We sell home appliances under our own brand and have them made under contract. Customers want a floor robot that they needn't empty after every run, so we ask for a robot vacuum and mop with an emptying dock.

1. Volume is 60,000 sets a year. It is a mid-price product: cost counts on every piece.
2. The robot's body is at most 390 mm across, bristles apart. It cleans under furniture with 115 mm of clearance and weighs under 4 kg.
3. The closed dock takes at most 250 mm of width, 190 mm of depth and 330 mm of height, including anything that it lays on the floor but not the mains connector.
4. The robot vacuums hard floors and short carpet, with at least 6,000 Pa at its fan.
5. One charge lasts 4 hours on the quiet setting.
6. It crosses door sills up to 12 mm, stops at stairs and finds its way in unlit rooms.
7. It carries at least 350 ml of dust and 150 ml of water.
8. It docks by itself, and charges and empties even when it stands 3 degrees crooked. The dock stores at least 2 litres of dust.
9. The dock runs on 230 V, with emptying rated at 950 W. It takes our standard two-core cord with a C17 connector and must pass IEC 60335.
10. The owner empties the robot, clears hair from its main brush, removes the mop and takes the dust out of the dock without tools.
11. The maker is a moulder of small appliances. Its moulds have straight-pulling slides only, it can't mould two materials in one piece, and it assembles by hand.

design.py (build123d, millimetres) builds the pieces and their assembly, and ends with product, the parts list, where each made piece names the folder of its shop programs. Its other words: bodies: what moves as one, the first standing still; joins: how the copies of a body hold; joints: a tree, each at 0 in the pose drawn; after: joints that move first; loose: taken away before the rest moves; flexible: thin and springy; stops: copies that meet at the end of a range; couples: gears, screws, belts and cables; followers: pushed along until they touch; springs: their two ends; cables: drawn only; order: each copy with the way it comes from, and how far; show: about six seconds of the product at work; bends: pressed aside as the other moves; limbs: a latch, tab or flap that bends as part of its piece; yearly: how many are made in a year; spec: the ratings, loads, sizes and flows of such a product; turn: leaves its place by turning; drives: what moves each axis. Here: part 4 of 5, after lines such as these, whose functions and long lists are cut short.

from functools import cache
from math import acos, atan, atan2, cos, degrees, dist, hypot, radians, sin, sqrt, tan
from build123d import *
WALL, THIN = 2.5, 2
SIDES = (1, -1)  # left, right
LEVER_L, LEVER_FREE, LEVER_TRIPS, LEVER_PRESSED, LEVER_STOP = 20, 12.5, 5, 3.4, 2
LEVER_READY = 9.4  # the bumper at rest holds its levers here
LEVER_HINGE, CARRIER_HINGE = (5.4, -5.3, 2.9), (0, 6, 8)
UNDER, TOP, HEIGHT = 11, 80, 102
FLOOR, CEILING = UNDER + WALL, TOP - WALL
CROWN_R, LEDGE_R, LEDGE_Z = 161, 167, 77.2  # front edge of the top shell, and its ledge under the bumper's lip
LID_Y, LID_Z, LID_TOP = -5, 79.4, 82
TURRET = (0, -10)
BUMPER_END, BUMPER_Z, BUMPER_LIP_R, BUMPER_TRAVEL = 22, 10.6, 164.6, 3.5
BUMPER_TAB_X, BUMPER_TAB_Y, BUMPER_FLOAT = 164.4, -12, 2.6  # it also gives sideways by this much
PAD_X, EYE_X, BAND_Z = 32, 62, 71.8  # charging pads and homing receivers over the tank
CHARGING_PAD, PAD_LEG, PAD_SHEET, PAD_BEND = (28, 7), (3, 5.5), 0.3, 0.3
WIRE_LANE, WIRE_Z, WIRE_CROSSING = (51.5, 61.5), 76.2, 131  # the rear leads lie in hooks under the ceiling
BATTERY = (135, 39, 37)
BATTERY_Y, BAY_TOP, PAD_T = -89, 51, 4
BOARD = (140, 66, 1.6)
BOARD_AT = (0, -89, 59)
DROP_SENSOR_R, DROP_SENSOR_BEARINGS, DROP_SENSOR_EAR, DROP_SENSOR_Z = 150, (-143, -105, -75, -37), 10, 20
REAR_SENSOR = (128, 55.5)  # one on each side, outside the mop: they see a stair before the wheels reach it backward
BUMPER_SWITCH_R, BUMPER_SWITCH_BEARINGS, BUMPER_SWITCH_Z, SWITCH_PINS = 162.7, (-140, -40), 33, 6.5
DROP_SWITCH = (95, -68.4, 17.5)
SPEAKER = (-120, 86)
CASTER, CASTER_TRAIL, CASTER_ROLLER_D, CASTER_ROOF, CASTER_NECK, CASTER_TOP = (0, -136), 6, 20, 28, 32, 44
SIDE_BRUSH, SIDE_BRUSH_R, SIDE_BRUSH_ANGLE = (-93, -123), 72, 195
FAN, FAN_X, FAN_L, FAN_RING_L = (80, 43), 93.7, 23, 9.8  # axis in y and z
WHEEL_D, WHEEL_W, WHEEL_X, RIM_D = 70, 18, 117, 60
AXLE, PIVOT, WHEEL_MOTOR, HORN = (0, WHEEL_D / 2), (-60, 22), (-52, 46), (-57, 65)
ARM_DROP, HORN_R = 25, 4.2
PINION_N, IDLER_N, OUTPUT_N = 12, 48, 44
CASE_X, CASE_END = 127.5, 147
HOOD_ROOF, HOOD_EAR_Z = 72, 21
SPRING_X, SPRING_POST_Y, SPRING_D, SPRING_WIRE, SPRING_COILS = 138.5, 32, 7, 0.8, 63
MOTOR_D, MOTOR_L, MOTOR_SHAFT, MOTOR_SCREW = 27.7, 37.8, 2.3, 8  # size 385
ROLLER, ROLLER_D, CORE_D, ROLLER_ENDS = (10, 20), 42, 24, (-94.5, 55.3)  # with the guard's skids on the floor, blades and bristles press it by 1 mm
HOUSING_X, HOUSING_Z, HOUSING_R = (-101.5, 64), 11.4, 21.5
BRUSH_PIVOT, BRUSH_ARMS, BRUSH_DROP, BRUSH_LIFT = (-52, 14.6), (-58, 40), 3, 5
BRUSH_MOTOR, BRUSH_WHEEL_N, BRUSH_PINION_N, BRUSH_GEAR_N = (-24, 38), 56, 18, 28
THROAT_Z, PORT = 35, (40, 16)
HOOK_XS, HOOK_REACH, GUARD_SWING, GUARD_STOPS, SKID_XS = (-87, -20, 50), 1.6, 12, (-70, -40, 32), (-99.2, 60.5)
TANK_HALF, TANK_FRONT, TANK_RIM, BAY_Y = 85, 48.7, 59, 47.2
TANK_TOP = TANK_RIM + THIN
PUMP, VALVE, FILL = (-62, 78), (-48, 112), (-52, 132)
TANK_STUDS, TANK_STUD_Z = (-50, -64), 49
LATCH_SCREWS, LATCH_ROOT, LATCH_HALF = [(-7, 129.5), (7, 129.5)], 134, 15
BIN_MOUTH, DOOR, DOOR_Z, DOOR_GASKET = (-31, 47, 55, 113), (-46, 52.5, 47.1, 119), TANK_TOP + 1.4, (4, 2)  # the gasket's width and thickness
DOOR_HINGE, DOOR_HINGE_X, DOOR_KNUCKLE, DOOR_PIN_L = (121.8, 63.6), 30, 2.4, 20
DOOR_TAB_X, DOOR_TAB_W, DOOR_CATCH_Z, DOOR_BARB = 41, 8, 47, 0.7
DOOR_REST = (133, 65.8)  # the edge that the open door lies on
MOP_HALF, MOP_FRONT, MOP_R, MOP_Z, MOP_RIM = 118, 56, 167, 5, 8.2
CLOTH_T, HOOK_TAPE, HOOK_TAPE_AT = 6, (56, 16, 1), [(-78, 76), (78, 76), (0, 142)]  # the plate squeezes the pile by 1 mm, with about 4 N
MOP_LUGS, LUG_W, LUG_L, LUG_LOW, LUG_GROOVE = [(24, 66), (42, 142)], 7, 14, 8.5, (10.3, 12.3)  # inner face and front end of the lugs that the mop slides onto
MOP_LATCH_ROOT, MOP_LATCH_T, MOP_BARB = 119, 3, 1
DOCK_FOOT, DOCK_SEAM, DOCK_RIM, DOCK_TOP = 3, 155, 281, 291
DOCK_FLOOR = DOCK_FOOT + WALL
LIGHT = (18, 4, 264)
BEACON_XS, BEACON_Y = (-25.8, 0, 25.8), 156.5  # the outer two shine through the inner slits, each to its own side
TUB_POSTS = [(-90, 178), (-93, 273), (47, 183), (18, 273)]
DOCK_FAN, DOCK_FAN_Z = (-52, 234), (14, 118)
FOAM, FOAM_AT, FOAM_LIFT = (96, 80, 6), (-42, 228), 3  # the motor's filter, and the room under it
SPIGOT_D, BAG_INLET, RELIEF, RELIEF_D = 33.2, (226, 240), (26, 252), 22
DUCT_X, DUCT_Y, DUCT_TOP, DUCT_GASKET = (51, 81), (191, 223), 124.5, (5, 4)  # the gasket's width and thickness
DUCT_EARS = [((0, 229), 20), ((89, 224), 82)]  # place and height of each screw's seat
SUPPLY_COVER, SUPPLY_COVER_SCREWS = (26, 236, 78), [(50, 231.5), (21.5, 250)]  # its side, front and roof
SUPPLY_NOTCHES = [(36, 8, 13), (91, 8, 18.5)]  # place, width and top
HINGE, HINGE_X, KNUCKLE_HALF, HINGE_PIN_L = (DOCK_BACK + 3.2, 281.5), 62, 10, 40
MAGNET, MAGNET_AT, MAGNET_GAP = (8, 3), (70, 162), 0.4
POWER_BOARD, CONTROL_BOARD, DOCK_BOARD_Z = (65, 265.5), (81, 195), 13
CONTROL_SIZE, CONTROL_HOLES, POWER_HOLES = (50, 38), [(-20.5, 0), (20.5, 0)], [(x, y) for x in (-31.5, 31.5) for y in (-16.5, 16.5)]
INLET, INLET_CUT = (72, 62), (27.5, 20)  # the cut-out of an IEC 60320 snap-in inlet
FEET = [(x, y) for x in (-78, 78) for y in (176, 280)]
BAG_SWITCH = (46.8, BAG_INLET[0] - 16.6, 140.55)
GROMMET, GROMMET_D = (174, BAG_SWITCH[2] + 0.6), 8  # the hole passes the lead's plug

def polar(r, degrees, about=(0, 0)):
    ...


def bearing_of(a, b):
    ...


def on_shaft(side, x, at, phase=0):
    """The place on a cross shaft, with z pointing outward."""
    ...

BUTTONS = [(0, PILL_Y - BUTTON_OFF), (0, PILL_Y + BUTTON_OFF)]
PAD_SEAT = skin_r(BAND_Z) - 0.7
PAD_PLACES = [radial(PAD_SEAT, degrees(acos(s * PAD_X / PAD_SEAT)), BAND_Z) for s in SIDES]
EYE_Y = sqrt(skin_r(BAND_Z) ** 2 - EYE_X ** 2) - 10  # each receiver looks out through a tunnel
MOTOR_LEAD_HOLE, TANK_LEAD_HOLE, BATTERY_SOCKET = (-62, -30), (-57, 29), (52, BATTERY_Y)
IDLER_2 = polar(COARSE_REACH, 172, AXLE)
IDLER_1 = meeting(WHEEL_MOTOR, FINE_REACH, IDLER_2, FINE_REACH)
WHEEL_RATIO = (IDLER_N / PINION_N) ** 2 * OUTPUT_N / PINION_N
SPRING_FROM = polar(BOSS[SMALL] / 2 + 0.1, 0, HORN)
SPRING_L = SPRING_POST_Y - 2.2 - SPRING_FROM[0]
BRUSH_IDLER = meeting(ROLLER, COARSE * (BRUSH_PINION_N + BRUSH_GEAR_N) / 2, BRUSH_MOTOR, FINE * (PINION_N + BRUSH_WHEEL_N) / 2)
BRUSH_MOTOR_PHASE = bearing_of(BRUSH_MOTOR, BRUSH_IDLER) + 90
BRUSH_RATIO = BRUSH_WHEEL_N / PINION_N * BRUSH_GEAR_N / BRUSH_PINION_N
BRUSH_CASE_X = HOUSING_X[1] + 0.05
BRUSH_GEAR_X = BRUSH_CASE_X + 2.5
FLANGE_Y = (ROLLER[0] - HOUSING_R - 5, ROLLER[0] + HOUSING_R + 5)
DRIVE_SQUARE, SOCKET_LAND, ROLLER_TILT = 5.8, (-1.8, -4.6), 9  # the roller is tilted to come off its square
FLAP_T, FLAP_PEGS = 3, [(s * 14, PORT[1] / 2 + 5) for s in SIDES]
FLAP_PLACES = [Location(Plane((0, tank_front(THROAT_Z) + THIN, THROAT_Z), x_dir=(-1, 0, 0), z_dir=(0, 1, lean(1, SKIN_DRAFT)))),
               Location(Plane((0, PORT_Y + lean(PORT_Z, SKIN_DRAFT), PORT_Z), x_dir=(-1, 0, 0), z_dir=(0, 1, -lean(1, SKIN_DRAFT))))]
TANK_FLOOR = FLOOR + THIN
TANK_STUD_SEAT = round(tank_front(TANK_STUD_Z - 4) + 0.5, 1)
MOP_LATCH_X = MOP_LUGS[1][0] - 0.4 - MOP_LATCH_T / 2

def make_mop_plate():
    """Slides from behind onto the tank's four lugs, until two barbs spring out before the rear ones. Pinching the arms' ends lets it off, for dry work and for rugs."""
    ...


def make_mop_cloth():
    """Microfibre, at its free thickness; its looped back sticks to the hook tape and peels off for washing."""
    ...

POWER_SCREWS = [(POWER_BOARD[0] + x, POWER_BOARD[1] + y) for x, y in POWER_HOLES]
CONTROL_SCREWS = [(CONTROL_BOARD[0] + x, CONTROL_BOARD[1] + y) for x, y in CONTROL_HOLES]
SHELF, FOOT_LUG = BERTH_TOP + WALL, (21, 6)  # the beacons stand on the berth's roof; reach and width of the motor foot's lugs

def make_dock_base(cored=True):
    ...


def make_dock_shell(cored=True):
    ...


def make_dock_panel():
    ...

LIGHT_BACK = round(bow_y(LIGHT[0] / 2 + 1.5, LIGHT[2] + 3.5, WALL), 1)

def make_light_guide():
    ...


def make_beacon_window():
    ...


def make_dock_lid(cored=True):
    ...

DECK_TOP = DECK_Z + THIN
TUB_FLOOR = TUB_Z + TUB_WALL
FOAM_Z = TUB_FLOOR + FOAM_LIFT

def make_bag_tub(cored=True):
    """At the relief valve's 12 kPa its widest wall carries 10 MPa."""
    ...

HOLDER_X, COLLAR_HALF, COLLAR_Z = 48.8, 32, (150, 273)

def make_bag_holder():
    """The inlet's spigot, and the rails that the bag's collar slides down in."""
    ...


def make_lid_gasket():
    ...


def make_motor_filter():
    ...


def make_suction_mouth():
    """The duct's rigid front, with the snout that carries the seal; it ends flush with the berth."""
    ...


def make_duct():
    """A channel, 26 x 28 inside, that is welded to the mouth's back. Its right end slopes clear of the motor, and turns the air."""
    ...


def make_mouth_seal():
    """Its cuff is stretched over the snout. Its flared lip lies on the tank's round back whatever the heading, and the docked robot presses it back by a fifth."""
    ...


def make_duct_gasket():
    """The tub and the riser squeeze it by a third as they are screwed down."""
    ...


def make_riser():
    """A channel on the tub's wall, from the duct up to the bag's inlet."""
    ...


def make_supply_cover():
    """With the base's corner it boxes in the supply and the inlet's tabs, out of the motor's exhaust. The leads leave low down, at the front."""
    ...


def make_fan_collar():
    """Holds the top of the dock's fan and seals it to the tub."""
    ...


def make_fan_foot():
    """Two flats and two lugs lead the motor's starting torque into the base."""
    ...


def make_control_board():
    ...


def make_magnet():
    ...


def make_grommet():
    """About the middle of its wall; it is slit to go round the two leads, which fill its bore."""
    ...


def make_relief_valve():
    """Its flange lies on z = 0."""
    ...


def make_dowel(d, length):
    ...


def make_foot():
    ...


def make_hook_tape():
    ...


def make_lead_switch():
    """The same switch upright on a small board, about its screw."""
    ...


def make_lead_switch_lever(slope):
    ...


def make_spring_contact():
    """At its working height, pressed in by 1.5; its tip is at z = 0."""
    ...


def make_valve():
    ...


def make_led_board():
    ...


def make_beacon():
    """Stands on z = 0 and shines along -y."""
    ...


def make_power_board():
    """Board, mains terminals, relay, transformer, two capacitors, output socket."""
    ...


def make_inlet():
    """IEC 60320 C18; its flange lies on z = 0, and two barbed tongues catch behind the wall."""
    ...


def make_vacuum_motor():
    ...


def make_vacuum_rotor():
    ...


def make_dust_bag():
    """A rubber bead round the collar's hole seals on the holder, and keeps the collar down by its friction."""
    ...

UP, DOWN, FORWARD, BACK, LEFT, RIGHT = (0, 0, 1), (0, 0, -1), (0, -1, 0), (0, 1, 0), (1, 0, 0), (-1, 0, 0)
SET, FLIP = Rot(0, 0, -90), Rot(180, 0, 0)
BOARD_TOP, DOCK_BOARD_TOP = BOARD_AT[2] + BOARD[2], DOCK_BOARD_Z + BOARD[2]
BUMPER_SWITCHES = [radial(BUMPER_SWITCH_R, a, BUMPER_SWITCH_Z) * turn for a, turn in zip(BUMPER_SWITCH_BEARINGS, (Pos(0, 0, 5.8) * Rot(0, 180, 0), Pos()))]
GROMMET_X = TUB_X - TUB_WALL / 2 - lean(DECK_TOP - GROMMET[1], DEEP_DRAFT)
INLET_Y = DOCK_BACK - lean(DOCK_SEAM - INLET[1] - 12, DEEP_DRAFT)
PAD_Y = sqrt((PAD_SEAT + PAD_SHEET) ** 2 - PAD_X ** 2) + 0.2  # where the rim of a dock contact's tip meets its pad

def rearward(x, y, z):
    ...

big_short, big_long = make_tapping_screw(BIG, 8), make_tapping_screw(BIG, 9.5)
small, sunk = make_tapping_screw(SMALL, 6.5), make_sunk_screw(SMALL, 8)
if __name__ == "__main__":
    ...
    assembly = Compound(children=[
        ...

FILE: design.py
        SET * Pos(*VALVE, FLOOR) * make_valve(),  # Check valve-1
        SET * make_mop_plate(),  # Mop plate-1
        SET * make_mop_cloth(),  # Mop cloth-1
        *[SET * Pos(*at, MOP_Z - HOOK_TAPE[2] / 2) * make_hook_tape() for at in HOOK_TAPE_AT],  # Hook tape
        SET * make_dock_base(),  # Dock base-1
        SET * make_dock_shell(),  # Dock shell-1
        SET * make_dock_panel(),  # Dock panel-1
        SET * make_light_guide(),  # Light guide-1
        SET * rearward(0, LIGHT_BACK + 1.2, LIGHT[2]) * make_led_board(),  # Status light-1
        SET * make_beacon_window(),  # Beacon window-1
        *[SET * Pos(x, BEACON_Y, SHELF) * make_beacon() for x in BEACON_XS],  # Beacon
        *[SET * rearward(s * PAD_X, PAD_Y, BAND_Z) * FLIP * make_spring_contact() for s in SIDES],  # Dock contact
        SET * make_suction_mouth(),  # Suction mouth-1
        SET * make_mouth_seal(),  # Mouth seal-1
        SET * make_duct(),  # Duct-1
        *[SET * Pos(*at, z + WALL) * big_long for at, z in DUCT_EARS],  # Duct screw
        SET * Pos(0, 0, DUCT_TOP - 0.2) * make_duct_gasket(),  # Duct gasket-1
        SET * make_riser(),  # Riser-1
        SET * Pos(*RELIEF, TUB_FLOOR) * make_relief_valve(),  # Relief valve-1
        SET * make_bag_tub(),  # Bag tub-1
        *[SET * Pos(*at, TUB_FLOOR) * big_long for at in TUB_POSTS],  # Tub screw
        SET * make_bag_holder(),  # Bag holder-1
        SET * make_dust_bag(),  # Dust bag-1
        SET * Pos(*BAG_SWITCH) * make_lead_switch(),  # Bag switch-1
        SET * Pos(*BAG_SWITCH) * make_lead_switch_lever(LEVER_PRESSED),  # Bag switch lever-1
        SET * Pos(*BAG_SWITCH) * Pos(0, 0, 1.2) * small,  # Bag switch screw-1
        SET * Pos(*FOAM_AT, FOAM_Z) * make_motor_filter(),  # Motor filter-1
        SET * Pos(0, 0, DECK_TOP) * make_lid_gasket(),  # Lid gasket-1
        SET * make_dock_lid(),  # Dock lid-1
        *[SET * on_shaft(s, HINGE_X - HINGE_PIN_L / 2, HINGE) * make_dowel(3, HINGE_PIN_L) for s in SIDES],  # Hinge pin
        *[SET * Pos(*MAGNET_AT, z) * make_magnet() for z in (DOCK_RIM - MAGNET_GAP - MAGNET[1], DOCK_RIM)],  # Magnet
        SET * on_shaft(1, GROMMET_X, GROMMET) * make_grommet(),  # Grommet-1
        SET * Pos(*DOCK_FAN, DOCK_FAN_Z[0]) * make_vacuum_motor(),  # Vacuum motor-1
        SET * Pos(*DOCK_FAN, DOCK_FAN_Z[0]) * make_vacuum_rotor(),  # Vacuum rotor-1
        SET * Pos(*DOCK_FAN, DOCK_FLOOR) * make_fan_foot(),  # Motor foot-1
        SET * Pos(*DOCK_FAN, DOCK_FAN_Z[1]) * make_fan_collar(),  # Motor collar-1
        SET * Pos(*POWER_BOARD, DOCK_BOARD_Z) * make_power_board(),  # Power supply-1
        SET * Pos(*CONTROL_BOARD, DOCK_BOARD_Z) * make_control_board(),  # Control board-1
        *[SET * Pos(*at, DOCK_BOARD_TOP) * big_short for at in POWER_SCREWS + CONTROL_SCREWS],  # Dock board screw
        SET * rearward(INLET[0], INLET_Y, INLET[1]) * make_inlet(),  # Mains inlet-1
        SET * make_supply_cover(),  # Supply cover-1
        *[SET * Pos(*at, DOCK_BOARD_Z + THIN) * big_short for at in SUPPLY_COVER_SCREWS],  # Supply cover screw
        *[SET * Pos(*at, DOCK_FOOT) * make_foot() for at in FEET],  # Foot
    ])


# Leads. Each socket of the main board: the edge that it opens to, and its place along that edge.
SOCKETS = {
    "rear left cliff": (LEFT, 27), "left wheel": (LEFT, 16), "left wheel switch": (LEFT, -3), "left wall": (LEFT, -11.5), "left cliff": (LEFT, -21),
    "rear right cliff": (RIGHT, 27), "right wheel": (RIGHT, 16), "right wheel switch": (RIGHT, -3), "right wall": (RIGHT, -11.5), "right cliff": (RIGHT, -21),
    "side brush": (FORWARD, -57), "right bumper": (FORWARD, -48), "front right cliff": (FORWARD, -30), "front wall": (FORWARD, -16),
    "front left cliff": (FORWARD, 30), "left bumper": (FORWARD, 48),
    "loudspeaker": (BACK, -56), "pump": (BACK, -48.5), "main brush": (BACK, -39.5), "rangefinder": (BACK, 1),
    "charge": (BACK, 35.4), "homing": (BACK, 44.8), "blower": (BACK, 58.5)}
CONTROL_SOCKETS = {"supply": (BACK, 19), "contacts": (BACK, -4), "beacons": (BACK, -16), "bag": (FORWARD, 10), "light": (FORWARD, 0)}
PAIR, TRIO = ("red", "black"), ("red", "white", "black")
PLUG_Z, DOCK_PLUG_Z, OVER_HOOD, OVER_COVER = BOARD_TOP + 2.4, DOCK_BOARD_TOP + 2.4, HOOD_ROOF + 3.4, SUPPLY_COVER[2] + 3.6
TERMINALS_X, TERMINALS_Z = POWER_BOARD[0] - 22, DOCK_BOARD_Z + 14


def laid(point):
    """A point or a direction of the robot's frame, as SET turns it."""
    x, y, z = point
    return [round(v, 3) + 0 for v in (y, -x, z)]


def socket_at(size, way, along, out=0):
    """A point before a socket, in its board's coordinates."""
    return (way[0] * (size[0] / 2 + out), along) if way[0] else (along, way[1] * (size[1] / 2 + out))


def plug(name, out, aside=0):
    """The last corner of a lead, and its end in the socket."""
    (way, along), size, at, z = (SOCKETS[name], BOARD, BOARD_AT, PLUG_Z) if name in SOCKETS else (CONTROL_SOCKETS[name], CONTROL_SIZE, CONTROL_BOARD, DOCK_PLUG_Z)
    return [(at[0] + x, at[1] + y, z) for x, y in (socket_at(size, way, along + aside, reach) for reach in (out, -3))]


def lead(d, colour, body, *corners, start=None):
    """A cable through its corners, each bent to 3.4 diameters. With start, its first end and first corner ride on that body."""
    points = [Vector(c) for c in corners]
    ways = [(b - a).normalized() for a, b in zip(points, points[1:])]
    through = [(points[0], ways[0])]
    for corner, before, after in zip(points[1:], ways, ways[1:]):
        back = 3.4 * d * tan(radians(before.get_angle(after)) / 2)
        through += [(corner - before * back, before), (corner + after * back, after)]
    through.append((points[-1], ways[-1]))
    return {"d": d, "finish": colour + " plastic",
            "through": [[start if start and k < 2 else body, laid(at), laid(way)] for k, (at, way) in enumerate(through)]}


def ribbon(d, colours, body, *corners, start=None):
    """Cores side by side along one way; they reach the socket level."""
    points = [Vector(c) for c in corners]
    ways = [(b - a).normalized() for a, b in zip(points, points[1:])]
    side = ways[-1].cross(Vector(UP)).normalized() if abs(ways[-1].Z) < 0.9 else Vector(LEFT)
    sides = [side]
    for before, after in zip(ways[-2::-1], ways[:0:-1]):
        mitre = (before + after).normalized()
        sides.append(side - after * side.dot(mitre) / after.dot(mitre))
        side -= mitre * 2 * side.dot(mitre)
    sides.append(side)
    return [lead(d, colour, body, *(p + aside * (k - (len(colours) - 1) / 2) * (d + 0.05) for p, aside in zip(points, sides[::-1])), start=start) for k, colour in enumerate(colours)]


def cliff_lead(bearing, high):
    return [(*polar(DROP_SENSOR_R, bearing), z) for z in (DROP_SENSOR_Z + 5, high)]


def bumper_lead(bearing):
    return [(*polar(BUMPER_SWITCH_R - r, bearing), BUMPER_SWITCH_Z + 2.9) for r in (5, 13)]


def side_leads(s, side):
    tail, switch_y = CASE_X - MOTOR_L - 1.2, DROP_SWITCH[1] - 4
    return [*ribbon(1.3, ("red", "black", "grey"), "robot", (s * tail, -57, 37), (s * 79.5, -57, 37), *plug(f"{side} wheel", 9.5), start=f"{side} arm"),
            *ribbon(1, PAIR, "robot", (s * DROP_SWITCH[0], switch_y, DROP_SWITCH[2] + 0.6), (s * DROP_SWITCH[0], -80, DROP_SWITCH[2] + 0.6), (s * DROP_SWITCH[0], -92, 50), *plug(f"{side} wheel switch", 14)),
            *ribbon(0.9, TRIO, "robot", (s * 156, -14, 41), (s * 156, -14, OVER_HOOD), (s * 140, -14, OVER_HOOD), (s * 112, -80, OVER_HOOD), (s * 100, -100.5, PLUG_Z), *plug(f"{side} wall", 18)[1:]),
            *ribbon(0.9, TRIO, "robot", *cliff_lead(DROP_SENSOR_BEARINGS[3 if s > 0 else 0], 55), *plug(f"{side} cliff", 18)),
            *ribbon(0.9, TRIO, "robot", *cliff_lead(DROP_SENSOR_BEARINGS[2 if s > 0 else 1], 56), *plug(f"front {side} cliff", 11)),
            *ribbon(0.9, TRIO, "robot", *((s * REAR_SENSOR[0], REAR_SENSOR[1], z) for z in (DROP_SENSOR_Z + 5, OVER_HOOD)), (s * 102, -62, OVER_HOOD), *plug(f"rear {side} cliff", 14)),
            *ribbon(1, PAIR, "robot", *bumper_lead(BUMPER_SWITCH_BEARINGS[s > 0]), (s * 96, -106, 56), (s * 66, -124.5, 58), *plug(f"{side} bumper", 12))]


def pad_leg(s):
    x, y, _ = (PAD_PLACES[s < 0] * Pos(-s * (CHARGING_PAD[0] - PAD_SHEET) / 2, PAD_LEG[1])).position
    return x, y


def rear_lead(d, colours, start, crossing, lane, name, aside):
    """From the skirt through the hooks under the ceiling, and along the left of the rangefinder, where the slack for plugging in lies. The right ones cross over first."""
    x, y = start
    over = [(x, crossing, WIRE_Z), (lane, crossing, WIRE_Z)] if x < 0 else [(lane, 138, WIRE_Z)]
    high = PLUG_Z + 2.5 * (name == "charge")
    return ribbon(d, colours, "robot", (x, y, BAND_Z), (x, y - 4, BAND_Z), (x, y - 11, WIRE_Z), *over, (lane, 50, WIRE_Z), (lane, 28, high), (lane, -lane / 2 - 12, high), *plug(name, 3, aside))


def slack_lead(x, name, *corners):
    """Down the dock's left side, with a loop on the supply's cover: it is plugged in before its part is lowered."""
    return ribbon(1, PAIR, "dock", *corners, (x + 5, 234, OVER_COVER + 12), (x + 5, 256, OVER_COVER), (x + 5, 280, OVER_COVER), (x - 5, 280, OVER_COVER), (x - 5, 256, OVER_COVER),
                  (x + 5, 234, OVER_COVER + 7), (x + 5, 188, OVER_COVER + 7), (plug(name, 8)[0][0], 168, 45), *plug(name, 8))


def copies(name, *numbers):
    return [f"{name}-{k}" for k in numbers]


def each(name, count):
    return copies(name, *range(1, count + 1))


def ones(*names):
    return [f"{name}-1" for name in names]


def moulded(folder, material="ABS", finish="black plastic"):
    return {"folder": folder, "material": material, "finish": finish}


def unit(name, material, finish, grams, **more):
    return {"bought": name, "material": material, "finish": finish, "grams": grams, **more}


def put(names, way=UP, travel=120):
    return {"put": [names] if isinstance(names, str) else names, "from": laid(way), "travel": travel}


def slip(names, *path):
    return {"put": [names] if isinstance(names, str) else names, "path": [laid(move) for move in path]}


def hinge(name, on, at, axis, **more):
    return {"name": name, "type": "hinge", "on": on, "moves": name, "at": laid(at), "axis": laid(axis), **more}


def slide(name, on, at, axis, travel, **more):
    return {"name": name, "type": "slide", "on": on, "moves": name, "at": laid(at), "axis": laid(axis), "range": travel, **more}


def geared(follower, driver, ratio, *between):
    return {"follows": follower, "drive": driver, "ratio": -ratio, "between": between}


def rating(ratio, stages, amps):
    """A 385 motor behind spur stages: 0.008 N m at 7900 rpm, and 0.011 N m an ampere up to its driver's limit."""
    gain = ratio * 0.9 ** stages
    return {"rated": round(0.008 * gain, 3), "peak": round(0.011 * amps * gain, 2), "speed": round(7900 * 6 / ratio)}


def stop(joint, at, *between):
    return {"joint": joint, "at": at, "between": between}


def joined(how, base, *others):
    return [[other, base, how] for other in others]


MATT, GLOSS, SMOKED, GREY, WHITE, TEAL = "#1d1d1f plastic", "#0c0c0e plastic", "#101014 plastic", "grey plastic", "white plastic", "#19c3c9 plastic"
MOTOR_THREADS = [{"male": False, "d": 2.5, "pitch": 0.45, "from": [s * MOTOR_SCREW, 0, 0], "to": [s * MOTOR_SCREW, 0, -6]} for s in SIDES]
WHEEL_MOTOR_NAME, BRUSH_MOTOR_NAME = "brushed DC motor 385, 12 V, 9500 rpm, knurled shaft, with Hall encoder", "brushed DC motor 385, 12 V, 9500 rpm, knurled shaft"
SIDE_MOTOR_NAME, BLOWER_NAME = "side brush gear motor 12 V 2 W, 160 rpm", "brushless blower motor 14.4 V 45 W, 7000 Pa, with its driver"
SCANNER_NAME, VACUUM_NAME = "laser rangefinder 5 V 2 W with motor and belt", "vacuum motor 230 V 950 W with thermal cut-out, double insulated"
SWITCH_NAME, LEAD_SWITCH_NAME, TACT_NAME = "microswitch 13 x 6 with 20 mm lever, 30 V 0.1 A", "microswitch 13 x 6 with 20 mm lever on a carrier, 30 V 0.1 A", "tact switch 6 x 6 x 5"
FLAP_ROOT, FLAP_OPEN = PORT[1] / 2 + 2, 70
LEVER_TRAVEL, LATCH_TRAVEL, LID_OPEN, PRESS, DRIVE_OUT = LEVER_FREE - LEVER_STOP, 4, 100, 0.25, 300
TANK_OUT, TANK_FREE, DOOR_CATCH_TRAVEL, MOP_LATCH_TRAVEL = 130, {"travel.slide": DRIVE_OUT, "tank latch": LATCH_TRAVEL}, 4, 3.5
DOOR_OPEN = round(90 - bearing_of(DOOR_HINGE, DOOR_REST) + degrees(acos((DOOR_Z + THIN - DOOR_HINGE[1]) / dist(DOOR_HINGE, DOOR_REST))), 1)

def wheel_module(s, side, k):
    """Bodies, joins, joints, couples, stops and steps of one wheel module; k numbers its copies."""
    case, cover, hood = (f"{side.title()} {name}-1" for name in ("gear case", "case cover", "wheel hood"))
    motor, shaft, pinion, first, second, output, outer, inner, wheel, tyre, screw, pin, spring, switch, lever = (f"{name}-{k}" for name in (
        "Wheel motor", "Wheel motor shaft", "Motor pinion", "First idler", "Second idler", "Output gear", "Outer ring", "Inner ring", "Wheel", "Tyre", "Wheel screw",
        "Arm pin", "Wheel spring", "Wheel switch", "Wheel switch lever"))
    pins, motor_screws, case_screws = copies("Idler pin", 2 * k - 1, 2 * k), copies("Wheel motor screw", 2 * k - 1, 2 * k), copies("Case screw", *range(4 * k - 3, 4 * k + 1))
    arm, out, inward = f"{side} arm", (s, 0, 0), (-s, 0, 0)
    names = [f"{side} {name}" for name in ("wheel", "second idler", "first idler", "rotor")]
    return {
        "bodies": {arm: [case, cover, motor, outer, *pins, *motor_screws, *case_screws], f"{side} wheel switch": [lever],
                   **dict(zip(names, ([output, inner, wheel, tyre, screw], [second], [first], [shaft, pinion])))},
        "joins": joined("press", case, outer, *pins) + [[pinion, shaft, "press"], [inner, output, "press"], [tyre, wheel, "press"], [pin, "Chassis-1", "press"]],
        "joints": [hinge(arm, "robot", (s * CASE_X, *PIVOT), LEFT, range=[-ARM_DROP, 0], lifted=True, holds_by="load"),
                   *(hinge(name, arm, (s * CASE_X, *at), LEFT) for name, at in zip(names, (AXLE, IDLER_2, IDLER_1, WHEEL_MOTOR))),
                   hinge(f"{side} wheel switch", "robot", Vector(s * DROP_SWITCH[0], *DROP_SWITCH[1:]) + CARRIER_HINGE, RIGHT, range=[0, LEVER_TRAVEL])],
        "couples": [geared(names[1], names[0], OUTPUT_N / PINION_N, second, output), geared(names[2], names[1], IDLER_N / PINION_N, first, second), geared(names[3], names[2], IDLER_N / PINION_N, pinion, first)],
        "followers": [{"joint": f"{side} wheel switch", "between": [lever, motor], "toward": -1}],
        "stops": [stop(arm, 0, case, hood), stop(arm, -ARM_DROP, case, hood)],
        "springs": [{"copy": spring, "from": [arm, laid((s * SPRING_X, *SPRING_FROM))], "to": ["robot", laid((s * SPRING_X, SPRING_FROM[0] + SPRING_L, SPRING_FROM[1]))]}],
        "drives": [{"joint": names[0], "by": [motor, shaft], **rating(WHEEL_RATIO, 3, 2)}],
        "order": [{"group": f"{side} tyred wheel", "steps": [{"put": [wheel]}, put(tyre, out, 30)]},
                  {"group": f"{side} wheel module", "steps": [
                      {"put": [case]}, put([outer, inner], inward, 20), put(pins, out, 30), put([motor, shaft], inward, 30), put(motor_screws, out, 30), put(pinion, out, 30),
                      put(first, out, 30), put(second, out, 30), put(output, out, 50), put(cover, out, 20), put(case_screws, out, 20), put(f"@{side} tyred wheel", inward, 80), put(screw, inward, 30)]},
                  put(f"@{side} wheel module"), put(pin, out, 60), put(spring), put(hood), put(copies("Hood screw", *range(3 * k - 2, 3 * k + 1)))]}


MODULES = [wheel_module(1, "left", 1), wheel_module(-1, "right", 2)]


def of_modules(key):
    return [entry for module in MODULES for entry in module[key]]


ROBOT = [*ones("Chassis", "Top shell", "Lid", "Turret guard", "Turret cap", "Bumper spring", "Spring screw", "Loudspeaker", "Main board", "Battery", "Bottom cover",
               "Rangefinder", "Blower", "Side brush motor", "Left wheel hood", "Right wheel hood", "Bellows"),
         *(copy for name, count in {"Lid screw": 6, "Guard screw": 4, "Cap screw": 4, "Shell screw": 8, "Charging pad": 2, "Homing receiver": 2, "Bumper switch": 2, "Cliff sensor": 6,
                                    "Cliff sensor screw": 6, "Wall sensor": 3, "Wall sensor screw": 3, "Wheel switch": 2, "Wheel switch screw": 2, "Board screw": 6, "Push switch": 2,
                                    "Cover screw": 4, "Rangefinder screw": 4, "Blower ring": 2, "Side motor screw": 2, "Hood screw": 6, "Arm pin": 2, "Wheel spring": 2,
                                    "Tank contact": 2, "Battery pad": 2}.items() for copy in each(name, count))]
ROLL = degrees(DRIVE_OUT / (WHEEL_D / 2))  # the wheels' turn on the way out
SPIN = degrees(radians(90) * WHEEL_X / (WHEEL_D / 2))  # and for a quarter turn on the spot

product = {
    "name": "Robot vacuum and mop with emptying dock",
    "yearly": 60000,
    "pieces": {
        "Chassis": moulded("chassis"), "Top shell": moulded("top_shell", finish=MATT), "Lid": moulded("lid", finish=GLOSS),
        "Turret guard": moulded("turret_guard", "PC-ABS", MATT), "Turret cap": moulded("turret_cap", "PC-ABS", MATT), "Button": moulded("button", "PC", MATT),
        "Bumper": moulded("bumper", "PC-ABS", MATT), "Bumper strip": moulded("bumper_strip", "PC-ABS", MATT), "Front window": moulded("front_window", "PC", SMOKED),
        "Left side window": moulded("left_side_window", "PC", SMOKED), "Right side window": moulded("right_side_window", "PC", SMOKED),
        "Bumper spring": {"folder": "bumper_spring", "material": "stainless spring steel 301", "finish": "stainless steel", "flexible": True},
        "Bottom cover": moulded("bottom_cover"), "Battery pad": {"folder": "battery_pad", "material": "foam", "finish": "black foam"},
        "Main board": {"folder": "main_board", "material": "FR4", "finish": "green plastic"},
        "Charging pad": {"folder": "charging_pad", "material": "brass C260", "finish": "nickel"}, "Tank stud": {"folder": "stud", "material": "brass C260", "finish": "nickel"},
        "Blower ring": moulded("fan_ring", "silicone", "grey rubber"),
        "Caster fork": moulded("caster_fork", "acetal (POM)"), "Caster roller": moulded("caster_roller", "PA6", WHITE),
        "Caster stem": {"folder": "caster_stem", "material": "cold-heading steel C10C", "finish": "zinc steel"}, "Side brush": moulded("side_brush", "PA6"),
        "Left gear case": moulded("left_gear_case"), "Right gear case": moulded("right_gear_case"), "Left case cover": moulded("left_case_cover", "acetal (POM)"), "Right case cover": moulded("right_case_cover", "acetal (POM)"),
        "Left wheel hood": moulded("left_wheel_hood"), "Right wheel hood": moulded("right_wheel_hood"),
        "Motor pinion": moulded("motor_pinion", "acetal (POM)", WHITE), "First idler": moulded("first_idler", "PA6", WHITE), "Second idler": moulded("second_idler", "acetal (POM)", WHITE),
        "Output gear": moulded("output_gear", "PA6", WHITE), "Wheel": moulded("wheel"), "Tyre": moulded("tyre", "TPU", "black rubber"),
        "Wheel spring": {"folder": "wheel_spring", "material": "spring steel", "finish": "steel"},
        "Brush housing": moulded("brush_housing"), "Brush gear case": moulded("brush_gear_case"), "Brush case cover": moulded("brush_case_cover"),
        "Brush idler": moulded("brush_idler", "PA6", WHITE), "Brush gear": moulded("brush_gear", "acetal (POM)", WHITE),
        "Roller core": moulded("roller_core", finish=GREY), "Roller blade": moulded("roller_blade", "TPE", "dark grey rubber"), "Roller socket": moulded("roller_socket", "PA6", GREY),
        "Roller journal": moulded("roller_journal", "PA6", GREY), "Bearing cap": moulded("bearing_cap", "acetal (POM)", WHITE),
        "Brush guard": moulded("brush_guard", "PC-ABS"), "Guard lip": moulded("guard_lip", "TPE", "black rubber"), "Bellows": moulded("bellows", "TPE", "black rubber"),
        "Tank": moulded("tank", finish=MATT), "Tank lid": moulded("tank_lid", finish=MATT), "Fill plug": moulded("fill_plug", "silicone", "grey rubber"),
        "Tank latch": moulded("tank_latch", "acetal (POM)"), "Flap": moulded("flap", "silicone", "black rubber"), "Mop plate": moulded("mop_plate"),
        "Mop cloth": {"folder": "mop_cloth", "material": "felt", "finish": "dark grey felt"},
        "Bin door": moulded("bin_door", finish=MATT), "Door gasket": {"folder": "door_gasket", "material": "foam", "finish": "black foam"},
        "Dock base": moulded("dock_base", "ABS V0", MATT), "Dock shell": moulded("dock_shell", "ABS V0", MATT), "Dock panel": moulded("dock_panel", finish=MATT),
        "Dock lid": moulded("dock_lid", finish=MATT), "Light guide": moulded("light_guide", "PC", TEAL), "Beacon window": moulded("beacon_window", "PC", SMOKED),
        "Bag tub": moulded("bag_tub", "ABS V0"), "Bag holder": moulded("bag_holder"), "Suction mouth": moulded("suction_mouth", "ABS V0"), "Duct": moulded("duct", "ABS V0"), "Riser": moulded("riser", "ABS V0"),
        "Mouth seal": moulded("mouth_seal", "silicone", "black rubber"), "Duct gasket": {"folder": "duct_gasket", "material": "foam", "finish": "black foam"}, "Supply cover": moulded("supply_cover", "ABS V0"),
        "Motor collar": moulded("fan_collar", "rubber EPDM", "black rubber"), "Motor foot": moulded("fan_foot", "rubber EPDM", "black rubber"),
        "Lid gasket": {"folder": "lid_gasket", "material": "foam", "finish": "black foam"}, "Motor filter": {"folder": "motor_filter", "material": "foam", "finish": "dark grey foam"},
        "Control board": {"folder": "control_board", "material": "FR4", "finish": "green plastic"},
        **{f"{name} screw": {"bought": "TAPPING 2.9x8"} for name in ("Lid", "Guard", "Board", "Cover", "Rangefinder", "Dock board", "Supply cover")},
        **{f"{name} screw": {"bought": "TAPPING 2.9x9.5"} for name in ("Shell", "Side motor", "Hood", "Wheel", "Brush case", "Tub", "Duct")},
        **{f"{name} screw": {"bought": "TAPPING 2.2x6.5"} for name in ("Cap", "Spring", "Cliff sensor", "Wall sensor", "Wheel switch", "Case", "Brush cover", "Strip", "Bag switch")},
        "Latch screw": {"bought": "WOOD 2.2x8"},
        # The screws in steel have a locking patch, which their names leave out
        "Wheel motor screw": {"bought": "ISO7045 M2.5x5"}, "Brush motor screw": {"bought": "ISO7045 M2.5x5"}, "Side brush screw": {"bought": "ISO7045 M2x6"},
        **{f"{name} pin": {"bought": f"ISO2338 {size}"} for name, size in (("Idler", "2x20"), ("Brush idler", "2x14"))},
        "Housing pin": unit("centre-grooved pin ISO 8742 3 x 16", "steel", "zinc steel", 0.9), "Magnet": {"bought": "MAGNET 8x3"},
        "Grommet": unit("split sealing grommet for an 8 mm hole and two leads", "rubber", "black rubber", 0.5, flexible=True),
        **{f"{name} pin": unit(f"hinge pin {size}, one end knurled", "steel", "zinc steel", grams) for name, size, grams in (("Caster", "3 x 20", 1.1), ("Arm", "4 x 45", 4.4), ("Hinge", "3 x 40", 2.2), ("Door", "2 x 20", 0.5))},
        "Outer ring": {"bought": "BEARING 688"}, "Inner ring": {"bought": "BEARING 688"}, "Caster clip": {"bought": "DIN6799 4"}, "Foot": {"bought": "FOOT 10x3"},
        "Wheel motor": unit(WHEEL_MOTOR_NAME, "steel", "zinc steel", 77, threads=MOTOR_THREADS), "Wheel motor shaft": unit(WHEEL_MOTOR_NAME, "steel", "steel", 4),
        "Brush motor": unit(BRUSH_MOTOR_NAME, "steel", "zinc steel", 75, threads=MOTOR_THREADS), "Brush motor shaft": unit(BRUSH_MOTOR_NAME, "steel", "steel", 1.6),
        "Side brush motor": unit(SIDE_MOTOR_NAME, "steel", "zinc steel", 48),
        "Side brush shaft": unit(SIDE_MOTOR_NAME, "steel", "steel", 3, threads=[{"male": False, "d": 2, "pitch": 0.4, "from": [0, 0, 7 - FLOOR], "to": [0, 0, -1]}]),
        "Blower": unit(BLOWER_NAME, "PBT-GF30", "black plastic", 95), "Blower rotor": unit(BLOWER_NAME, "PBT-GF30", GREY, 25),
        "Rangefinder": unit(SCANNER_NAME, "ABS", "black plastic", 120), "Rangefinder head": unit(SCANNER_NAME, "ABS", "#0f6b73 plastic", 60),
        "Vacuum motor": unit(VACUUM_NAME, "steel", "zinc steel", 560), "Vacuum rotor": unit(VACUUM_NAME, "steel", "steel", 290),
        "Battery": unit("lithium-ion battery pack 14.4 V 5200 mAh with protection board and thermistor", "PVC", "blue plastic", 400),
        "Cliff sensor": unit("infrared cliff sensor 3.3 V", "PC", SMOKED, 3), "Wall sensor": unit("infrared distance sensor 3.3 V", "PC", SMOKED, 3),
        "Homing receiver": unit("infrared receiver 38 kHz 3.3 V", "PC", SMOKED, 0.3), "Beacon": unit("infrared beacon module 5 V", "PC", SMOKED, 1),
        "Status light": unit("indicator LED module 5 V 0.1 W, teal", "FR4", WHITE, 0.6), "Loudspeaker": unit("voice loudspeaker 28 mm, 8 ohm, 1 W", "steel", "zinc steel", 6),
        "Bumper switch": unit(SWITCH_NAME, "PA6", "black plastic", 0.8), "Bumper switch lever": unit(SWITCH_NAME, "stainless steel", "steel", 0.06),
        **{f"{name} switch": unit(LEAD_SWITCH_NAME, "PA6", "black plastic", 1.3) for name in ("Wheel", "Bag")},
        **{f"{name} switch lever": unit(LEAD_SWITCH_NAME, "stainless steel", "steel", 0.06) for name in ("Wheel", "Bag")},
        "Push switch": unit(TACT_NAME, "PA6", "black plastic", 0.25), "Push switch plunger": unit(TACT_NAME, "PA6", "black plastic", 0.03),
        **{f"{name} contact": unit("spring contact pin 5 x 13, 3 A", "brass", "nickel", 1.2) for name in ("Tank", "Dock")},
        "Tuft": unit("nylon bristle tuft", "PA6", "dark grey plastic", 0.4, flexible=True), "Bristle row": unit("nylon strip brush on a T back", "PA6", "black plastic", 3.5, flexible=True),
        "Filter": unit("pleated HEPA filter 70 x 45 x 12 in a soft frame", "TPE", WHITE, 12), "Water pump": unit("submersible micro diaphragm water pump 5 V 0.5 W, 30 kPa", "ABS", WHITE, 14),
        "Check valve": unit("spring-loaded anti-siphon check valve for 3 mm tube, opens at 5 kPa", "PC", WHITE, 0.4),  # the full tank's head is 0.5 kPa
        "Relief valve": unit("spring-loaded vacuum relief valve 22 mm, opens at 12 kPa", "ABS", "black plastic", 5), "Hook tape": unit("self-adhesive hook tape 56 x 16", "PA6", "black plastic", 0.4),
        "Dust bag": unit("fleece dust bag 3 l with card collar", "felt", WHITE, 32),
        "Power supply": unit("open-frame power supply 30 W, 230 V to 20 V, with fuse and 10 A relay", "FR4", "green plastic", 68),
        "Mains inlet": unit("IEC 60320 C18 inlet, snap-in, 250 V 10 A", "PA6", "black plastic", 9)},
    "bodies": {
        "dock": ones("Dock base"), "robot": ROBOT, **MODULES[0]["bodies"], **MODULES[1]["bodies"],
        "bumper": ones("Bumper", "Bumper strip", "Front window", "Left side window", "Right side window") + each("Strip screw", 4),
        **{f"bumper switch {k}": copies("Bumper switch lever", k) for k in (1, 2)},
        **{f"button {k}": [f"Button-{k}", f"Push switch plunger-{k}"] for k in (1, 2)},
        "rangefinder": ones("Rangefinder head"), "blower": ones("Blower rotor"),
        "caster": ones("Caster fork", "Caster pin", "Caster stem", "Caster clip"), "caster roller": ones("Caster roller"),
        "side brush": ones("Side brush", "Side brush shaft", "Side brush screw") + each("Tuft", 3),
        "brush housing": [*ones("Brush housing", "Brush gear case", "Brush case cover", "Brush motor", "Brush idler pin", "Bearing cap", "Brush guard", "Guard lip"), "Outer ring-3",
                          *each("Housing pin", 2), *each("Brush case screw", 2), *each("Brush cover screw", 3), *each("Brush motor screw", 2)],
        "main brush": [*ones("Brush gear", "Roller core", "Roller socket", "Roller journal"), "Inner ring-3", *each("Roller blade", 3), *each("Bristle row", 3)],
        "brush idler": ones("Brush idler"), "brush rotor": ["Brush motor shaft-1", "Motor pinion-3"],
        "tank": [*ones("Tank", "Tank lid", "Fill plug", "Tank latch", "Filter", "Water pump", "Check valve", "Door gasket"), *each("Latch screw", 2), *each("Flap", 2), *each("Tank stud", 2)],
        "bin door": ["Bin door-1", *each("Door pin", 2)], "mop": ["Mop plate-1", *each("Hook tape", 3)], "mop cloth": ones("Mop cloth"),
        "dock lid": ["Dock lid-1", "Magnet-2", *each("Hinge pin", 2)], "dock fan": ones("Vacuum rotor"), "bag": ones("Dust bag"), "bag switch": ones("Bag switch lever")},
    "joins": [
        *of_modules("joins"), *joined("glue", "Top shell-1", *each("Charging pad", 2), *each("Homing receiver", 2)),
        *joined("weld", "Bumper-1", *ones("Front window", "Left side window", "Right side window")),
        ["Bellows-1", "Chassis-1", "glue"], *joined("glue", "Chassis-1", *each("Bumper switch", 2), *each("Tank contact", 2), "Loudspeaker-1", *each("Battery pad", 2)),
        *joined("solder", "Main board-1", *each("Push switch", 2)), *([f"Button-{k}", f"Push switch plunger-{k}", "rests"] for k in (1, 2)), *joined("press", "Blower-1", *each("Blower ring", 2)),
        *joined("press", "Caster fork-1", "Caster pin-1", "Caster stem-1"), *joined("glue", "Side brush-1", *each("Tuft", 3)),
        *joined("press", "Brush housing-1", *each("Housing pin", 2)), *joined("press", "Brush gear case-1", "Outer ring-3", "Brush idler pin-1"),
        ["Motor pinion-3", "Brush motor shaft-1", "press"], ["Inner ring-3", "Brush gear-1", "press"], *joined("glue", "Roller core-1", "Roller socket-1", "Roller journal-1"),
        ["Brush guard-1", "Brush housing-1", "snap"], ["Guard lip-1", "Brush guard-1", "glue"],
        ["Tank lid-1", "Tank-1", "weld"], ["Fill plug-1", "Tank lid-1", "press"], *joined("snap", "Tank-1", *each("Flap", 2)),
        *joined("glue", "Tank-1", *each("Tank stud", 2), "Check valve-1", "Water pump-1"), ["Filter-1", "Tank lid-1", "press"],  # the adhesive also pots the studs' wet ends
        ["Door gasket-1", "Tank lid-1", "glue"], *joined("press", "Bin door-1", *each("Door pin", 2)), *joined("glue", "Mop plate-1", *each("Hook tape", 3)),
        *joined("glue", "Dock shell-1", "Dock panel-1", "Light guide-1"), ["Status light-1", "Light guide-1", "glue"],
        *joined("glue", "Dock base-1", "Beacon window-1", *each("Beacon", 3), *each("Dock contact", 2), *each("Foot", 4)), ["Motor foot-1", "Dock base-1", "press"],
        ["Mains inlet-1", "Dock base-1", "snap"], ["Magnet-1", "Bag tub-1", "glue"], ["Magnet-2", "Dock lid-1", "glue"], ["Grommet-1", "Bag tub-1", "press"],
        ["Suction mouth-1", "Duct-1", "weld"], ["Mouth seal-1", "Suction mouth-1", "press"], ["Duct gasket-1", "Duct-1", "glue"],
        *joined("glue", "Bag tub-1", "Bag holder-1", "Riser-1", "Relief valve-1", "Lid gasket-1"), ["Motor filter-1", "Bag tub-1", "rests"],
        *joined("press", "Vacuum motor-1", "Motor foot-1", "Motor collar-1"), *joined("press", "Dock lid-1", *each("Hinge pin", 2))],
    "joints": [
        {"name": "travel", "type": "turn-slide", "on": "dock", "moves": "robot", "at": [0, 0, 0], "axis": laid(FORWARD), "about": UP,
         "range": {"slide": [0, DRIVE_OUT], "turn": [-180, 180]}, "after": {"travel.slide": DRIVE_OUT}, "loose": True},
        *of_modules("joints"),
        slide("bumper", "robot", (0, BUMPER_TAB_Y, LEDGE_Z), BACK, [0, BUMPER_TRAVEL]),
        *(hinge(f"bumper switch {k + 1}", "robot", (place * Pos(*LEVER_HINGE)).position, (UP, DOWN)[k], range=[LEVER_READY - LEVER_FREE, LEVER_READY - LEVER_STOP]) for k, place in enumerate(BUMPER_SWITCHES)),
        *(slide(f"button {k + 1}", "robot", (*at, LID_Z), DOWN, [0, PRESS]) for k, at in enumerate(BUTTONS)),  # the button also has 0.3 of play above its plunger
        hinge("rangefinder", "robot", (*TURRET, TOP), UP), hinge("blower", "robot", (FAN_X, *FAN), LEFT), hinge("side brush", "robot", (*SIDE_BRUSH, FLOOR), UP),
        hinge("caster", "robot", (*CASTER, CASTER_ROOF), UP), hinge("caster roller", "caster", (CASTER[0], CASTER[1] + CASTER_TRAIL, CASTER_ROLLER_D / 2), LEFT),
        hinge("brush housing", "robot", (0, *BRUSH_PIVOT), LEFT, range=[-BRUSH_DROP, BRUSH_LIFT], lifted=True, holds_by="load"),
        *(hinge(name, "brush housing", (BRUSH_GEAR_X, *at), LEFT) for name, at in (("main brush", ROLLER), ("brush idler", BRUSH_IDLER), ("brush rotor", BRUSH_MOTOR))),
        slide("tank", "robot", (0, TANK_FRONT, FLOOR), BACK, [0, TANK_OUT], comes_out=True, after=TANK_FREE),
        hinge("bin door", "tank", (0, *DOOR_HINGE), RIGHT, range=[0, DOOR_OPEN], holds_by=["Bin door-1", "Tank-1"], after={**TANK_FREE, "tank": TANK_OUT, "door catch": DOOR_CATCH_TRAVEL}),
        slide("mop", "tank", (0, MOP_LUGS[0][1], LUG_GROOVE[0]), BACK, [0, 115], comes_out=True, after={"travel.slide": DRIVE_OUT, "left mop latch": MOP_LATCH_TRAVEL, "right mop latch": MOP_LATCH_TRAVEL}),
        slide("mop cloth", "mop", (*HOOK_TAPE_AT[2], MOP_Z), DOWN, [0, 20], loose=True),
        hinge("dock lid", "dock", (0, *HINGE), RIGHT, range=[0, LID_OPEN], holds_by="hand"),  # the magnets keep it shut, and its weight keeps it open
        hinge("dock fan", "dock", (*DOCK_FAN, DOCK_FAN_Z[0]), UP),
        slide("bag", "dock", (HOLDER_X, *BAG_INLET), UP, [0, 150], comes_out=True, after={"dock lid": LID_OPEN}, holds_by="hand"),
        hinge("bag switch", "dock", Vector(BAG_SWITCH) + CARRIER_HINGE, RIGHT, range=[LEVER_PRESSED - LEVER_FREE, 0])],
    "limbs": [{"name": "tank latch", "of": "Tank latch-1", "box": [[-LATCH_HALF - 1, LATCH_ROOT, TANK_TOP - 1], [LATCH_HALF + 1, 180, TOP]],
               "at": laid((0, LATCH_ROOT, TANK_TOP)), "axis": laid(RIGHT), "range": [0, LATCH_TRAVEL]},
              {"name": "door catch", "of": "Bin door-1", "box": [[DOOR[0] - 1, DOOR[2] - 1, DOOR_CATCH_Z - 4], [DOOR[1], TANK_FRONT + 2, DOOR_Z - 0.1]],
               "at": laid((0, DOOR[2] + 0.7, DOOR_Z)), "axis": laid(RIGHT), "range": [0, DOOR_CATCH_TRAVEL]},
              *({"name": f"{side} mop latch", "of": "Mop plate-1", "box": [[s * MOP_LATCH_X - 3.2, MOP_LATCH_ROOT + 0.1, MOP_Z - 1], [s * MOP_LATCH_X + 3.2, 180, FLOOR]],
                 "at": laid((s * MOP_LATCH_X, MOP_LATCH_ROOT, MOP_RIM)), "axis": (0, 0, s), "range": [0, MOP_LATCH_TRAVEL]} for s, side in zip(SIDES, ("left", "right"))),
              *({"name": name, "of": f"Flap-{k}", "box": [[-PORT[0], -PORT[1], -1], [PORT[0], FLAP_ROOT, FLAP_T + 1]], "at": laid((place * Pos(0, FLAP_ROOT, 1)).position), "axis": laid(LEFT), "range": [0, FLAP_OPEN]}
                for k, name, place in zip((1, 2), ("inlet flap", "outlet flap"), FLAP_PLACES))],
    "stops": [*of_modules("stops"), stop("bumper", 0, "Bumper-1", "Top shell-1"), stop("bumper", BUMPER_TRAVEL, "Bumper-1", "Top shell-1"),
              *(stop(f"button {k}", at, f"Push switch plunger-{k}", f"Push switch-{k}") for k in (1, 2) for at in (0, PRESS)), stop("bag", 0, "Dust bag-1", "Bag tub-1"),
              stop("brush housing", -BRUSH_DROP, "Brush housing-1", "Bottom cover-1"), stop("brush housing", BRUSH_LIFT, "Brush housing-1", "Chassis-1"),
              stop("tank", 0, "Tank-1", "Chassis-1"), stop("mop", 0, "Mop plate-1", "Tank-1"), stop("bin door", 0, "Bin door-1", "Door gasket-1"), stop("bin door", DOOR_OPEN, "Bin door-1", "Tank lid-1"),
              stop("dock lid", 0, "Dock lid-1", "Dock shell-1"), stop("dock lid", LID_OPEN, "Dock lid-1", "Dock shell-1")],
    "couples": [*of_modules("couples"), geared("brush idler", "main brush", BRUSH_GEAR_N / BRUSH_PINION_N, "Brush idler-1", "Brush gear-1"),
                geared("brush rotor", "brush idler", BRUSH_WHEEL_N / PINION_N, "Motor pinion-3", "Brush idler-1")],
    "followers": [*of_modules("followers"), *({"joint": f"bumper switch {k}", "between": [f"Bumper switch lever-{k}", "Bumper-1"], "toward": -1} for k in (1, 2)),
                  {"joint": "bag switch", "between": ["Bag switch lever-1", "Dust bag-1"], "toward": -1}],
    "bends": [["Bumper spring-1", "Bumper-1"], ["Bellows-1", "Brush housing-1"]],
    "springs": of_modules("springs"),
    "drives": [*of_modules("drives"), {"joint": "main brush", "by": ["Brush motor-1", "Brush motor shaft-1"], **rating(BRUSH_RATIO, 2, 2.5)},
               {"joint": "side brush", "by": ["Side brush motor-1", "Side brush shaft-1"], "rated": 0.04, "peak": 0.15, "speed": 960},
               {"joint": "rangefinder", "by": ["Rangefinder-1", "Rangefinder head-1"], "rated": 0.003, "peak": 0.012, "speed": 1800},
               {"joint": "blower", "by": ["Blower-1", "Blower rotor-1"], "rated": 0.008, "peak": 0.016, "speed": 240000},
               {"joint": "dock fan", "by": ["Vacuum motor-1", "Vacuum rotor-1"], "rated": 0.16, "peak": 0.5, "speed": 198000}],
    # Rails. Mains, 230 V 4.2 A: inlet, the supply's fuse and relay, vacuum motor; class II, with no touchable metal. Dock, 20 V 1.5 A from the supply: control board, its switches to the
    # contacts and the relay's coil, and 5 V 0.08 A for controller, three beacons (left, middle and right, which send their own codes in turn), status light and bag switch.
    # Battery, 14.4 V on doubled pins behind a 6.3 A fuse. A stand-alone charger, fed by the pads, fills it with 1 A to 16.76 V, wakes a flat pack and watches its thermistor.
    # Off, only the charger's divider and two switches hang on it (50 uA): the first button turns the logic on, and the controller holds it on or lets it go; the dock feeds it directly.
    # Motor rail, 6 A, behind a switch that a latch holds on and the first button clears in hardware: two wheel bridges (2 A limit), low-side switches with shunt and resettable fuse
    # for main brush (2.5 A, doubled pins) and side brush (0.5 A), blower (3.2 A); the controller keeps their sum under 6 A. 5 V 1.5 A, stepped down: rangefinder (with its serial line
    # to the mapping computer), pump (low-side switch, through the tank's contacts), loudspeaker's amplifier. 3.3 V 0.4 A: mapping computer with its radio. 3.3 V 0.3 A: controller, gyro,
    # encoders, six cliff and three wall sensors (analogue inputs), two homing receivers, bumper and wheel switches (inputs). The bridges brake by shorting; a lifted wheel or a cliff
    # makes the controller stop both wheels. It holds backing to 0.2 m/s, so that the rear cliff sensors see a stair in time.
    "cables": [
        *side_leads(1, "left"), *side_leads(-1, "right"),
        *(lead(2, colour, "robot", *((x, y, UNDER + BATTERY[2] + 1.2) for x in (-60, BATTERY_SOCKET[0] - 25)), *((BATTERY_SOCKET[0] - x, y, BOARD_AT[2] - 3.4) for x in (16, 8)))
          for y, colour in zip((BATTERY_Y - 2.1, BATTERY_Y, BATTERY_Y + 2.1), TRIO)),  # long enough to plug in with the pack outside
        *ribbon(1, PAIR, "robot", (SIDE_BRUSH[0] + 6, SIDE_BRUSH[1] - 6, FLOOR + 34), (SIDE_BRUSH[0] + 6, SIDE_BRUSH[1] - 6, 56), (-86, -145, PLUG_Z), *plug("side brush", 23)),
        *ribbon(0.9, TRIO, "robot", (-4, -146.5, 50), (-4, -138, 50), *plug("front wall", 9)),
        *ribbon(1, PAIR, "robot", (*SPEAKER, FLOOR + 6), (*SPEAKER, PLUG_Z), (-74, 40, PLUG_Z), (-74, -38, PLUG_Z), *plug("loudspeaker", 6)),
        *(lead(1, colour, "robot", (x, TANK_STUD_SEAT - 14.4, TANK_STUD_Z), (x, TANK_LEAD_HOLE[1], TANK_STUD_Z), (x, TANK_LEAD_HOLE[1], PLUG_Z), (lane, 12, PLUG_Z), (lane, -36, PLUG_Z), *plug("pump", 7, aside))
          for x, lane, aside, colour in zip(TANK_STUDS, (-68, -70), (1, -1), PAIR)),
        *(lead(1.4, colour, "robot", (BRUSH_CASE_X - MOTOR_L - 5, *tag), (0, *tag), (MOTOR_LEAD_HOLE[0] - s, MOTOR_LEAD_HOLE[1] + s, 40 + 4 * s),
               (MOTOR_LEAD_HOLE[0] + s, MOTOR_LEAD_HOLE[1] + s, PLUG_Z + 2), *plug("main brush", 5 + s, s), start="brush housing")
          for s, colour in zip(SIDES, PAIR) for tag in [polar(9.2 * s, BRUSH_MOTOR_PHASE, BRUSH_MOTOR)]),
        *ribbon(1.1, ("red", "white", "yellow", "black"), "robot", (SOCKETS["rangefinder"][1], TURRET[1] - 35, PLUG_Z), plug("rangefinder", 0)[1]),
        *(core for s, colour in zip(SIDES, PAIR) for core in rear_lead(1.3, [colour], pad_leg(s), WIRE_CROSSING + 2, 56.1 + 0.7 * s, "charge", s)),
        *(core for s in SIDES for core in rear_lead(0.8, TRIO, (s * (EYE_X - 1), EYE_Y - 1.5), WIRE_CROSSING - 1, 56.2 + 3 * s, "homing", 2 * s)),
        *ribbon(1.5, TRIO, "robot", (FAN_X + 5, *polar(28, 135, FAN)), (FAN_X + 5, *polar(33, 135, FAN)), (FAN_X + 5, 20, PLUG_Z + 2), (75, -25, PLUG_Z), *plug("blower", 5)),
        *(lead(1.2, colour, "tank", (x, TANK_STUD_SEAT + 5, TANK_STUD_Z), (x, 66, TANK_STUD_Z), (PUMP[0] + aside, 70, TANK_FLOOR + 20), (PUMP[0] + aside, 70, TANK_FLOOR + 14))
          for x, aside, colour in zip(TANK_STUDS, (3, -3), PAIR)),
        lead(3.4, "clear", "tank", (PUMP[0], PUMP[1] + 9, TANK_FLOOR + 18), (PUMP[0], PUMP[1] + 9, 50), (*VALVE, 50), (*VALVE, FLOOR + 12)),
        *(lead(2.4, colour, "dock", (INLET[0] + 7 * s, INLET_Y - 24, INLET[1]), (INLET[0] + 7 * s, 253.5 - 2.5 * s, INLET[1]), (TERMINALS_X, 253.5 - 2.5 * s, INLET[1]), (TERMINALS_X, 253.5 - 2.5 * s, TERMINALS_Z))
          for s, colour in zip(SIDES, ("brown", "blue"))),
        *ribbon(2.4, ("brown", "blue"), "dock", (TERMINALS_X - 2, 264, TERMINALS_Z), (TERMINALS_X - 2, 264, 44), (SUPPLY_NOTCHES[0][0], 242.4, 44), (SUPPLY_NOTCHES[0][0], 242.4, 8.4), (SUPPLY_NOTCHES[0][0], 222, 8.4),
                (14, 222, 8.4), (12, 238, 36), (DOCK_FAN[0] + 32.8, 238, 36)),
        *ribbon(1.3, TRIO, "dock", (POWER_BOARD[0] + 25, POWER_BOARD[1] - 19, DOCK_PLUG_Z), (POWER_BOARD[0] + 25, 235.5, DOCK_PLUG_Z), *plug("supply", 16)),
        *(lead(1.3, colour, "dock", (s * PAD_X, PAD_Y + 13, BAND_Z), (s * PAD_X, 194, BAND_Z), (30 + 2 * s, 230 - s, BAND_Z), (plug("contacts", 0, s)[0][0], 230 - s, 40), *plug("contacts", 16 - s, s)) for s, colour in zip(SIDES, PAIR)),
        *(core for k, x in enumerate(BEACON_XS) for core in ribbon(1, PAIR, "dock", (x, BEACON_Y + 7, SHELF + 5), (x, 186, SHELF + 5), (34 + 4 * k, 226.5, 84), (61 + 4 * k, 226.5, 34), *plug("beacons", 12.5, 4 * k - 4))),
        *slack_lead(99, "light", (9, LIGHT_BACK + 2.2, LIGHT[2]), (20, LIGHT_BACK + 2.6, LIGHT[2]), (40, 141.8, LIGHT[2]), (62, 150, LIGHT[2]), (100, 176, 200)),
        *slack_lead(86, "bag", (BAG_SWITCH[0], BAG_SWITCH[1] - 4, BAG_SWITCH[2] + 0.6), (BAG_SWITCH[0] - 4, *GROMMET), (70, *GROMMET), (91, 186, 130))],
    "order": [
        {"put": ones("Chassis")}, put("Bumper spring-1"), put("Spring screw-1"), put(each("Cliff sensor", 6)), put(each("Cliff sensor screw", 6)), put(each("Wall sensor", 3)), put(each("Wall sensor screw", 3)),
        *(put([f"{name}-{k}", f"{name} lever-{k}"]) for name in ("Bumper switch", "Wheel switch") for k in (1, 2)), put(each("Wheel switch screw", 2)),
        put("Loudspeaker-1"), put(ones("Side brush motor", "Side brush shaft")), put(each("Side motor screw", 2)),
        put(each("Tank contact", 2), BACK, 140),
        {"group": "caster", "steps": [{"put": ones("Caster fork")}, put("Caster stem-1", DOWN, 40), put("Caster roller-1", DOWN, 30), put("Caster pin-1", LEFT, 40)]},
        put("@caster", DOWN, 50), slip("Caster clip-1", (-9, 0, 0), (0, 0, 60)), *of_modules("order"),
        {"group": "brush module", "steps": [
            {"put": ones("Brush gear case")}, put(["Outer ring-3", "Inner ring-3"], LEFT, 30), put("Brush idler pin-1", LEFT, 30), put(ones("Brush motor", "Brush motor shaft"), RIGHT, 30),
            put(each("Brush motor screw", 2), LEFT, 30), put("Brush housing-1", RIGHT, 180), put(each("Brush case screw", 2), LEFT, 30), put("Motor pinion-3", LEFT, 30), put("Brush gear-1", LEFT, 40),
            put("Brush idler-1", LEFT, 30), put("Brush case cover-1", LEFT, 20), put(each("Brush cover screw", 3), LEFT, 20), put("Housing pin-1", RIGHT, 60), put("Housing pin-2", RIGHT, 30)]},
        put("@brush module", DOWN, 80), put("Bellows-1", BACK, 150),
        {"group": "blower", "steps": [{"put": ones("Blower", "Blower rotor")}, put("Blower ring-1", RIGHT, 20), put("Blower ring-2", LEFT, 20)]}, put("@blower"),
        {"group": "board", "steps": [{"put": ones("Main board")}, *(put([f"Push switch-{k}", f"Push switch plunger-{k}"], UP, 20) for k in (1, 2))]}, put("@board"), put(each("Board screw", 6)),
        put(ones("Rangefinder", "Rangefinder head")), put(each("Rangefinder screw", 4)),
        {"group": "turret", "steps": [{"put": ones("Turret guard")}, put("Turret cap-1", UP, 30), put(each("Cap screw", 4), DOWN, 30)]},
        {"group": "top", "steps": [{"put": ones("Top shell")}, *(put(f"Charging pad-{k}", (s * PAD_X / PAD_SEAT, sqrt(1 - (PAD_X / PAD_SEAT) ** 2), 0), 20) for k, s in zip((1, 2), SIDES)),
                                   put(each("Homing receiver", 2), FORWARD, 15), put("@turret", UP, 40), put(each("Guard screw", 4), UP, 40),
                                   put("Button-1", UP, 30), put("Button-2", UP, 30), put("Lid-1", UP, 40), put(each("Lid screw", 6), DOWN, 80)]},
        put("@top"), put(each("Shell screw", 8), DOWN, 80),
        {"group": "bumper", "steps": [{"put": ones("Bumper")}, put("Front window-1", BACK, 20), put("Left side window-1", RIGHT, 20), put("Right side window-1", LEFT, 20)]},

        slip("@bumper", (0, 0, 3), (0, -220, 0)), put("Bumper strip-1", DOWN, 30), put(each("Strip screw", 4), DOWN, 30),
        put(each("Battery pad", 2), DOWN, 60), put("Battery-1", DOWN, 60), put("Bottom cover-1", DOWN, 30), put(each("Cover screw", 4), DOWN, 30),
        {"group": "roller", "steps": [{"put": ones("Roller core")}, put(each("Roller blade", 3) + each("Bristle row", 3), LEFT, 160), put("Roller socket-1", LEFT, 20), put("Roller journal-1", RIGHT, 20),
                                      put("Bearing cap-1", RIGHT, 20)]},
        {**slip("@roller", (-9.5, 0, 0), (0, 0, -60)), "turn": {"at": laid((ROLLER_ENDS[1] - 3.2, *ROLLER)), "axis": laid(FORWARD), "angle": ROLLER_TILT}},
        {"group": "guard", "steps": [{"put": ones("Brush guard")}, put("Guard lip-1", DOWN, 20)]},
        {**slip("@guard", (0, -2.2, 0), (0, 0, -40)), "turn": {"at": laid((0, FLANGE_Y[0], HOUSING_Z + THIN)), "axis": laid(RIGHT), "angle": GUARD_SWING}},
        {"group": "side brush", "steps": [{"put": ones("Side brush")}, put(each("Tuft", 3), DOWN, 20)]}, put("@side brush", DOWN, 30), put("Side brush screw-1", DOWN, 30),
        {"group": "tank", "steps": [
            {"put": ones("Tank")}, put(each("Tank stud", 2), FORWARD, 20), slip("Flap-1", (0, 8, 0), (0, 0, 60)), put("Flap-2", BACK, 20), put(ones("Water pump", "Check valve"), UP, 60), put("Tank lid-1", UP, 30),
            put(ones("Filter", "Fill plug", "Tank latch"), UP, 60), put(each("Latch screw", 2), UP, 20), put("Door gasket-1", UP, 20), put("Bin door-1", UP, 30), put("Door pin-1", LEFT, 70), put("Door pin-2", RIGHT, 70)]},
        put("@tank", BACK, 140),
        {"group": "mop", "steps": [{"put": ones("Mop plate")}, put(each("Hook tape", 3), DOWN, 20), put("Mop cloth-1", DOWN, 20)]}, put("@mop", BACK, 130),
        {"group": "dock front", "steps": [{"put": ones("Dock shell")}, put("Dock panel-1", FORWARD, 20), put("Light guide-1", BACK, 20), put("Status light-1", BACK, 20)]},
        {"group": "dock top", "steps": [{"put": ones("Dock lid")}, put("Magnet-2", DOWN, 20)]},
        {"group": "duct", "steps": [{"put": ones("Duct")}, put("Suction mouth-1", FORWARD, 20), put("Duct gasket-1", UP, 20)]},
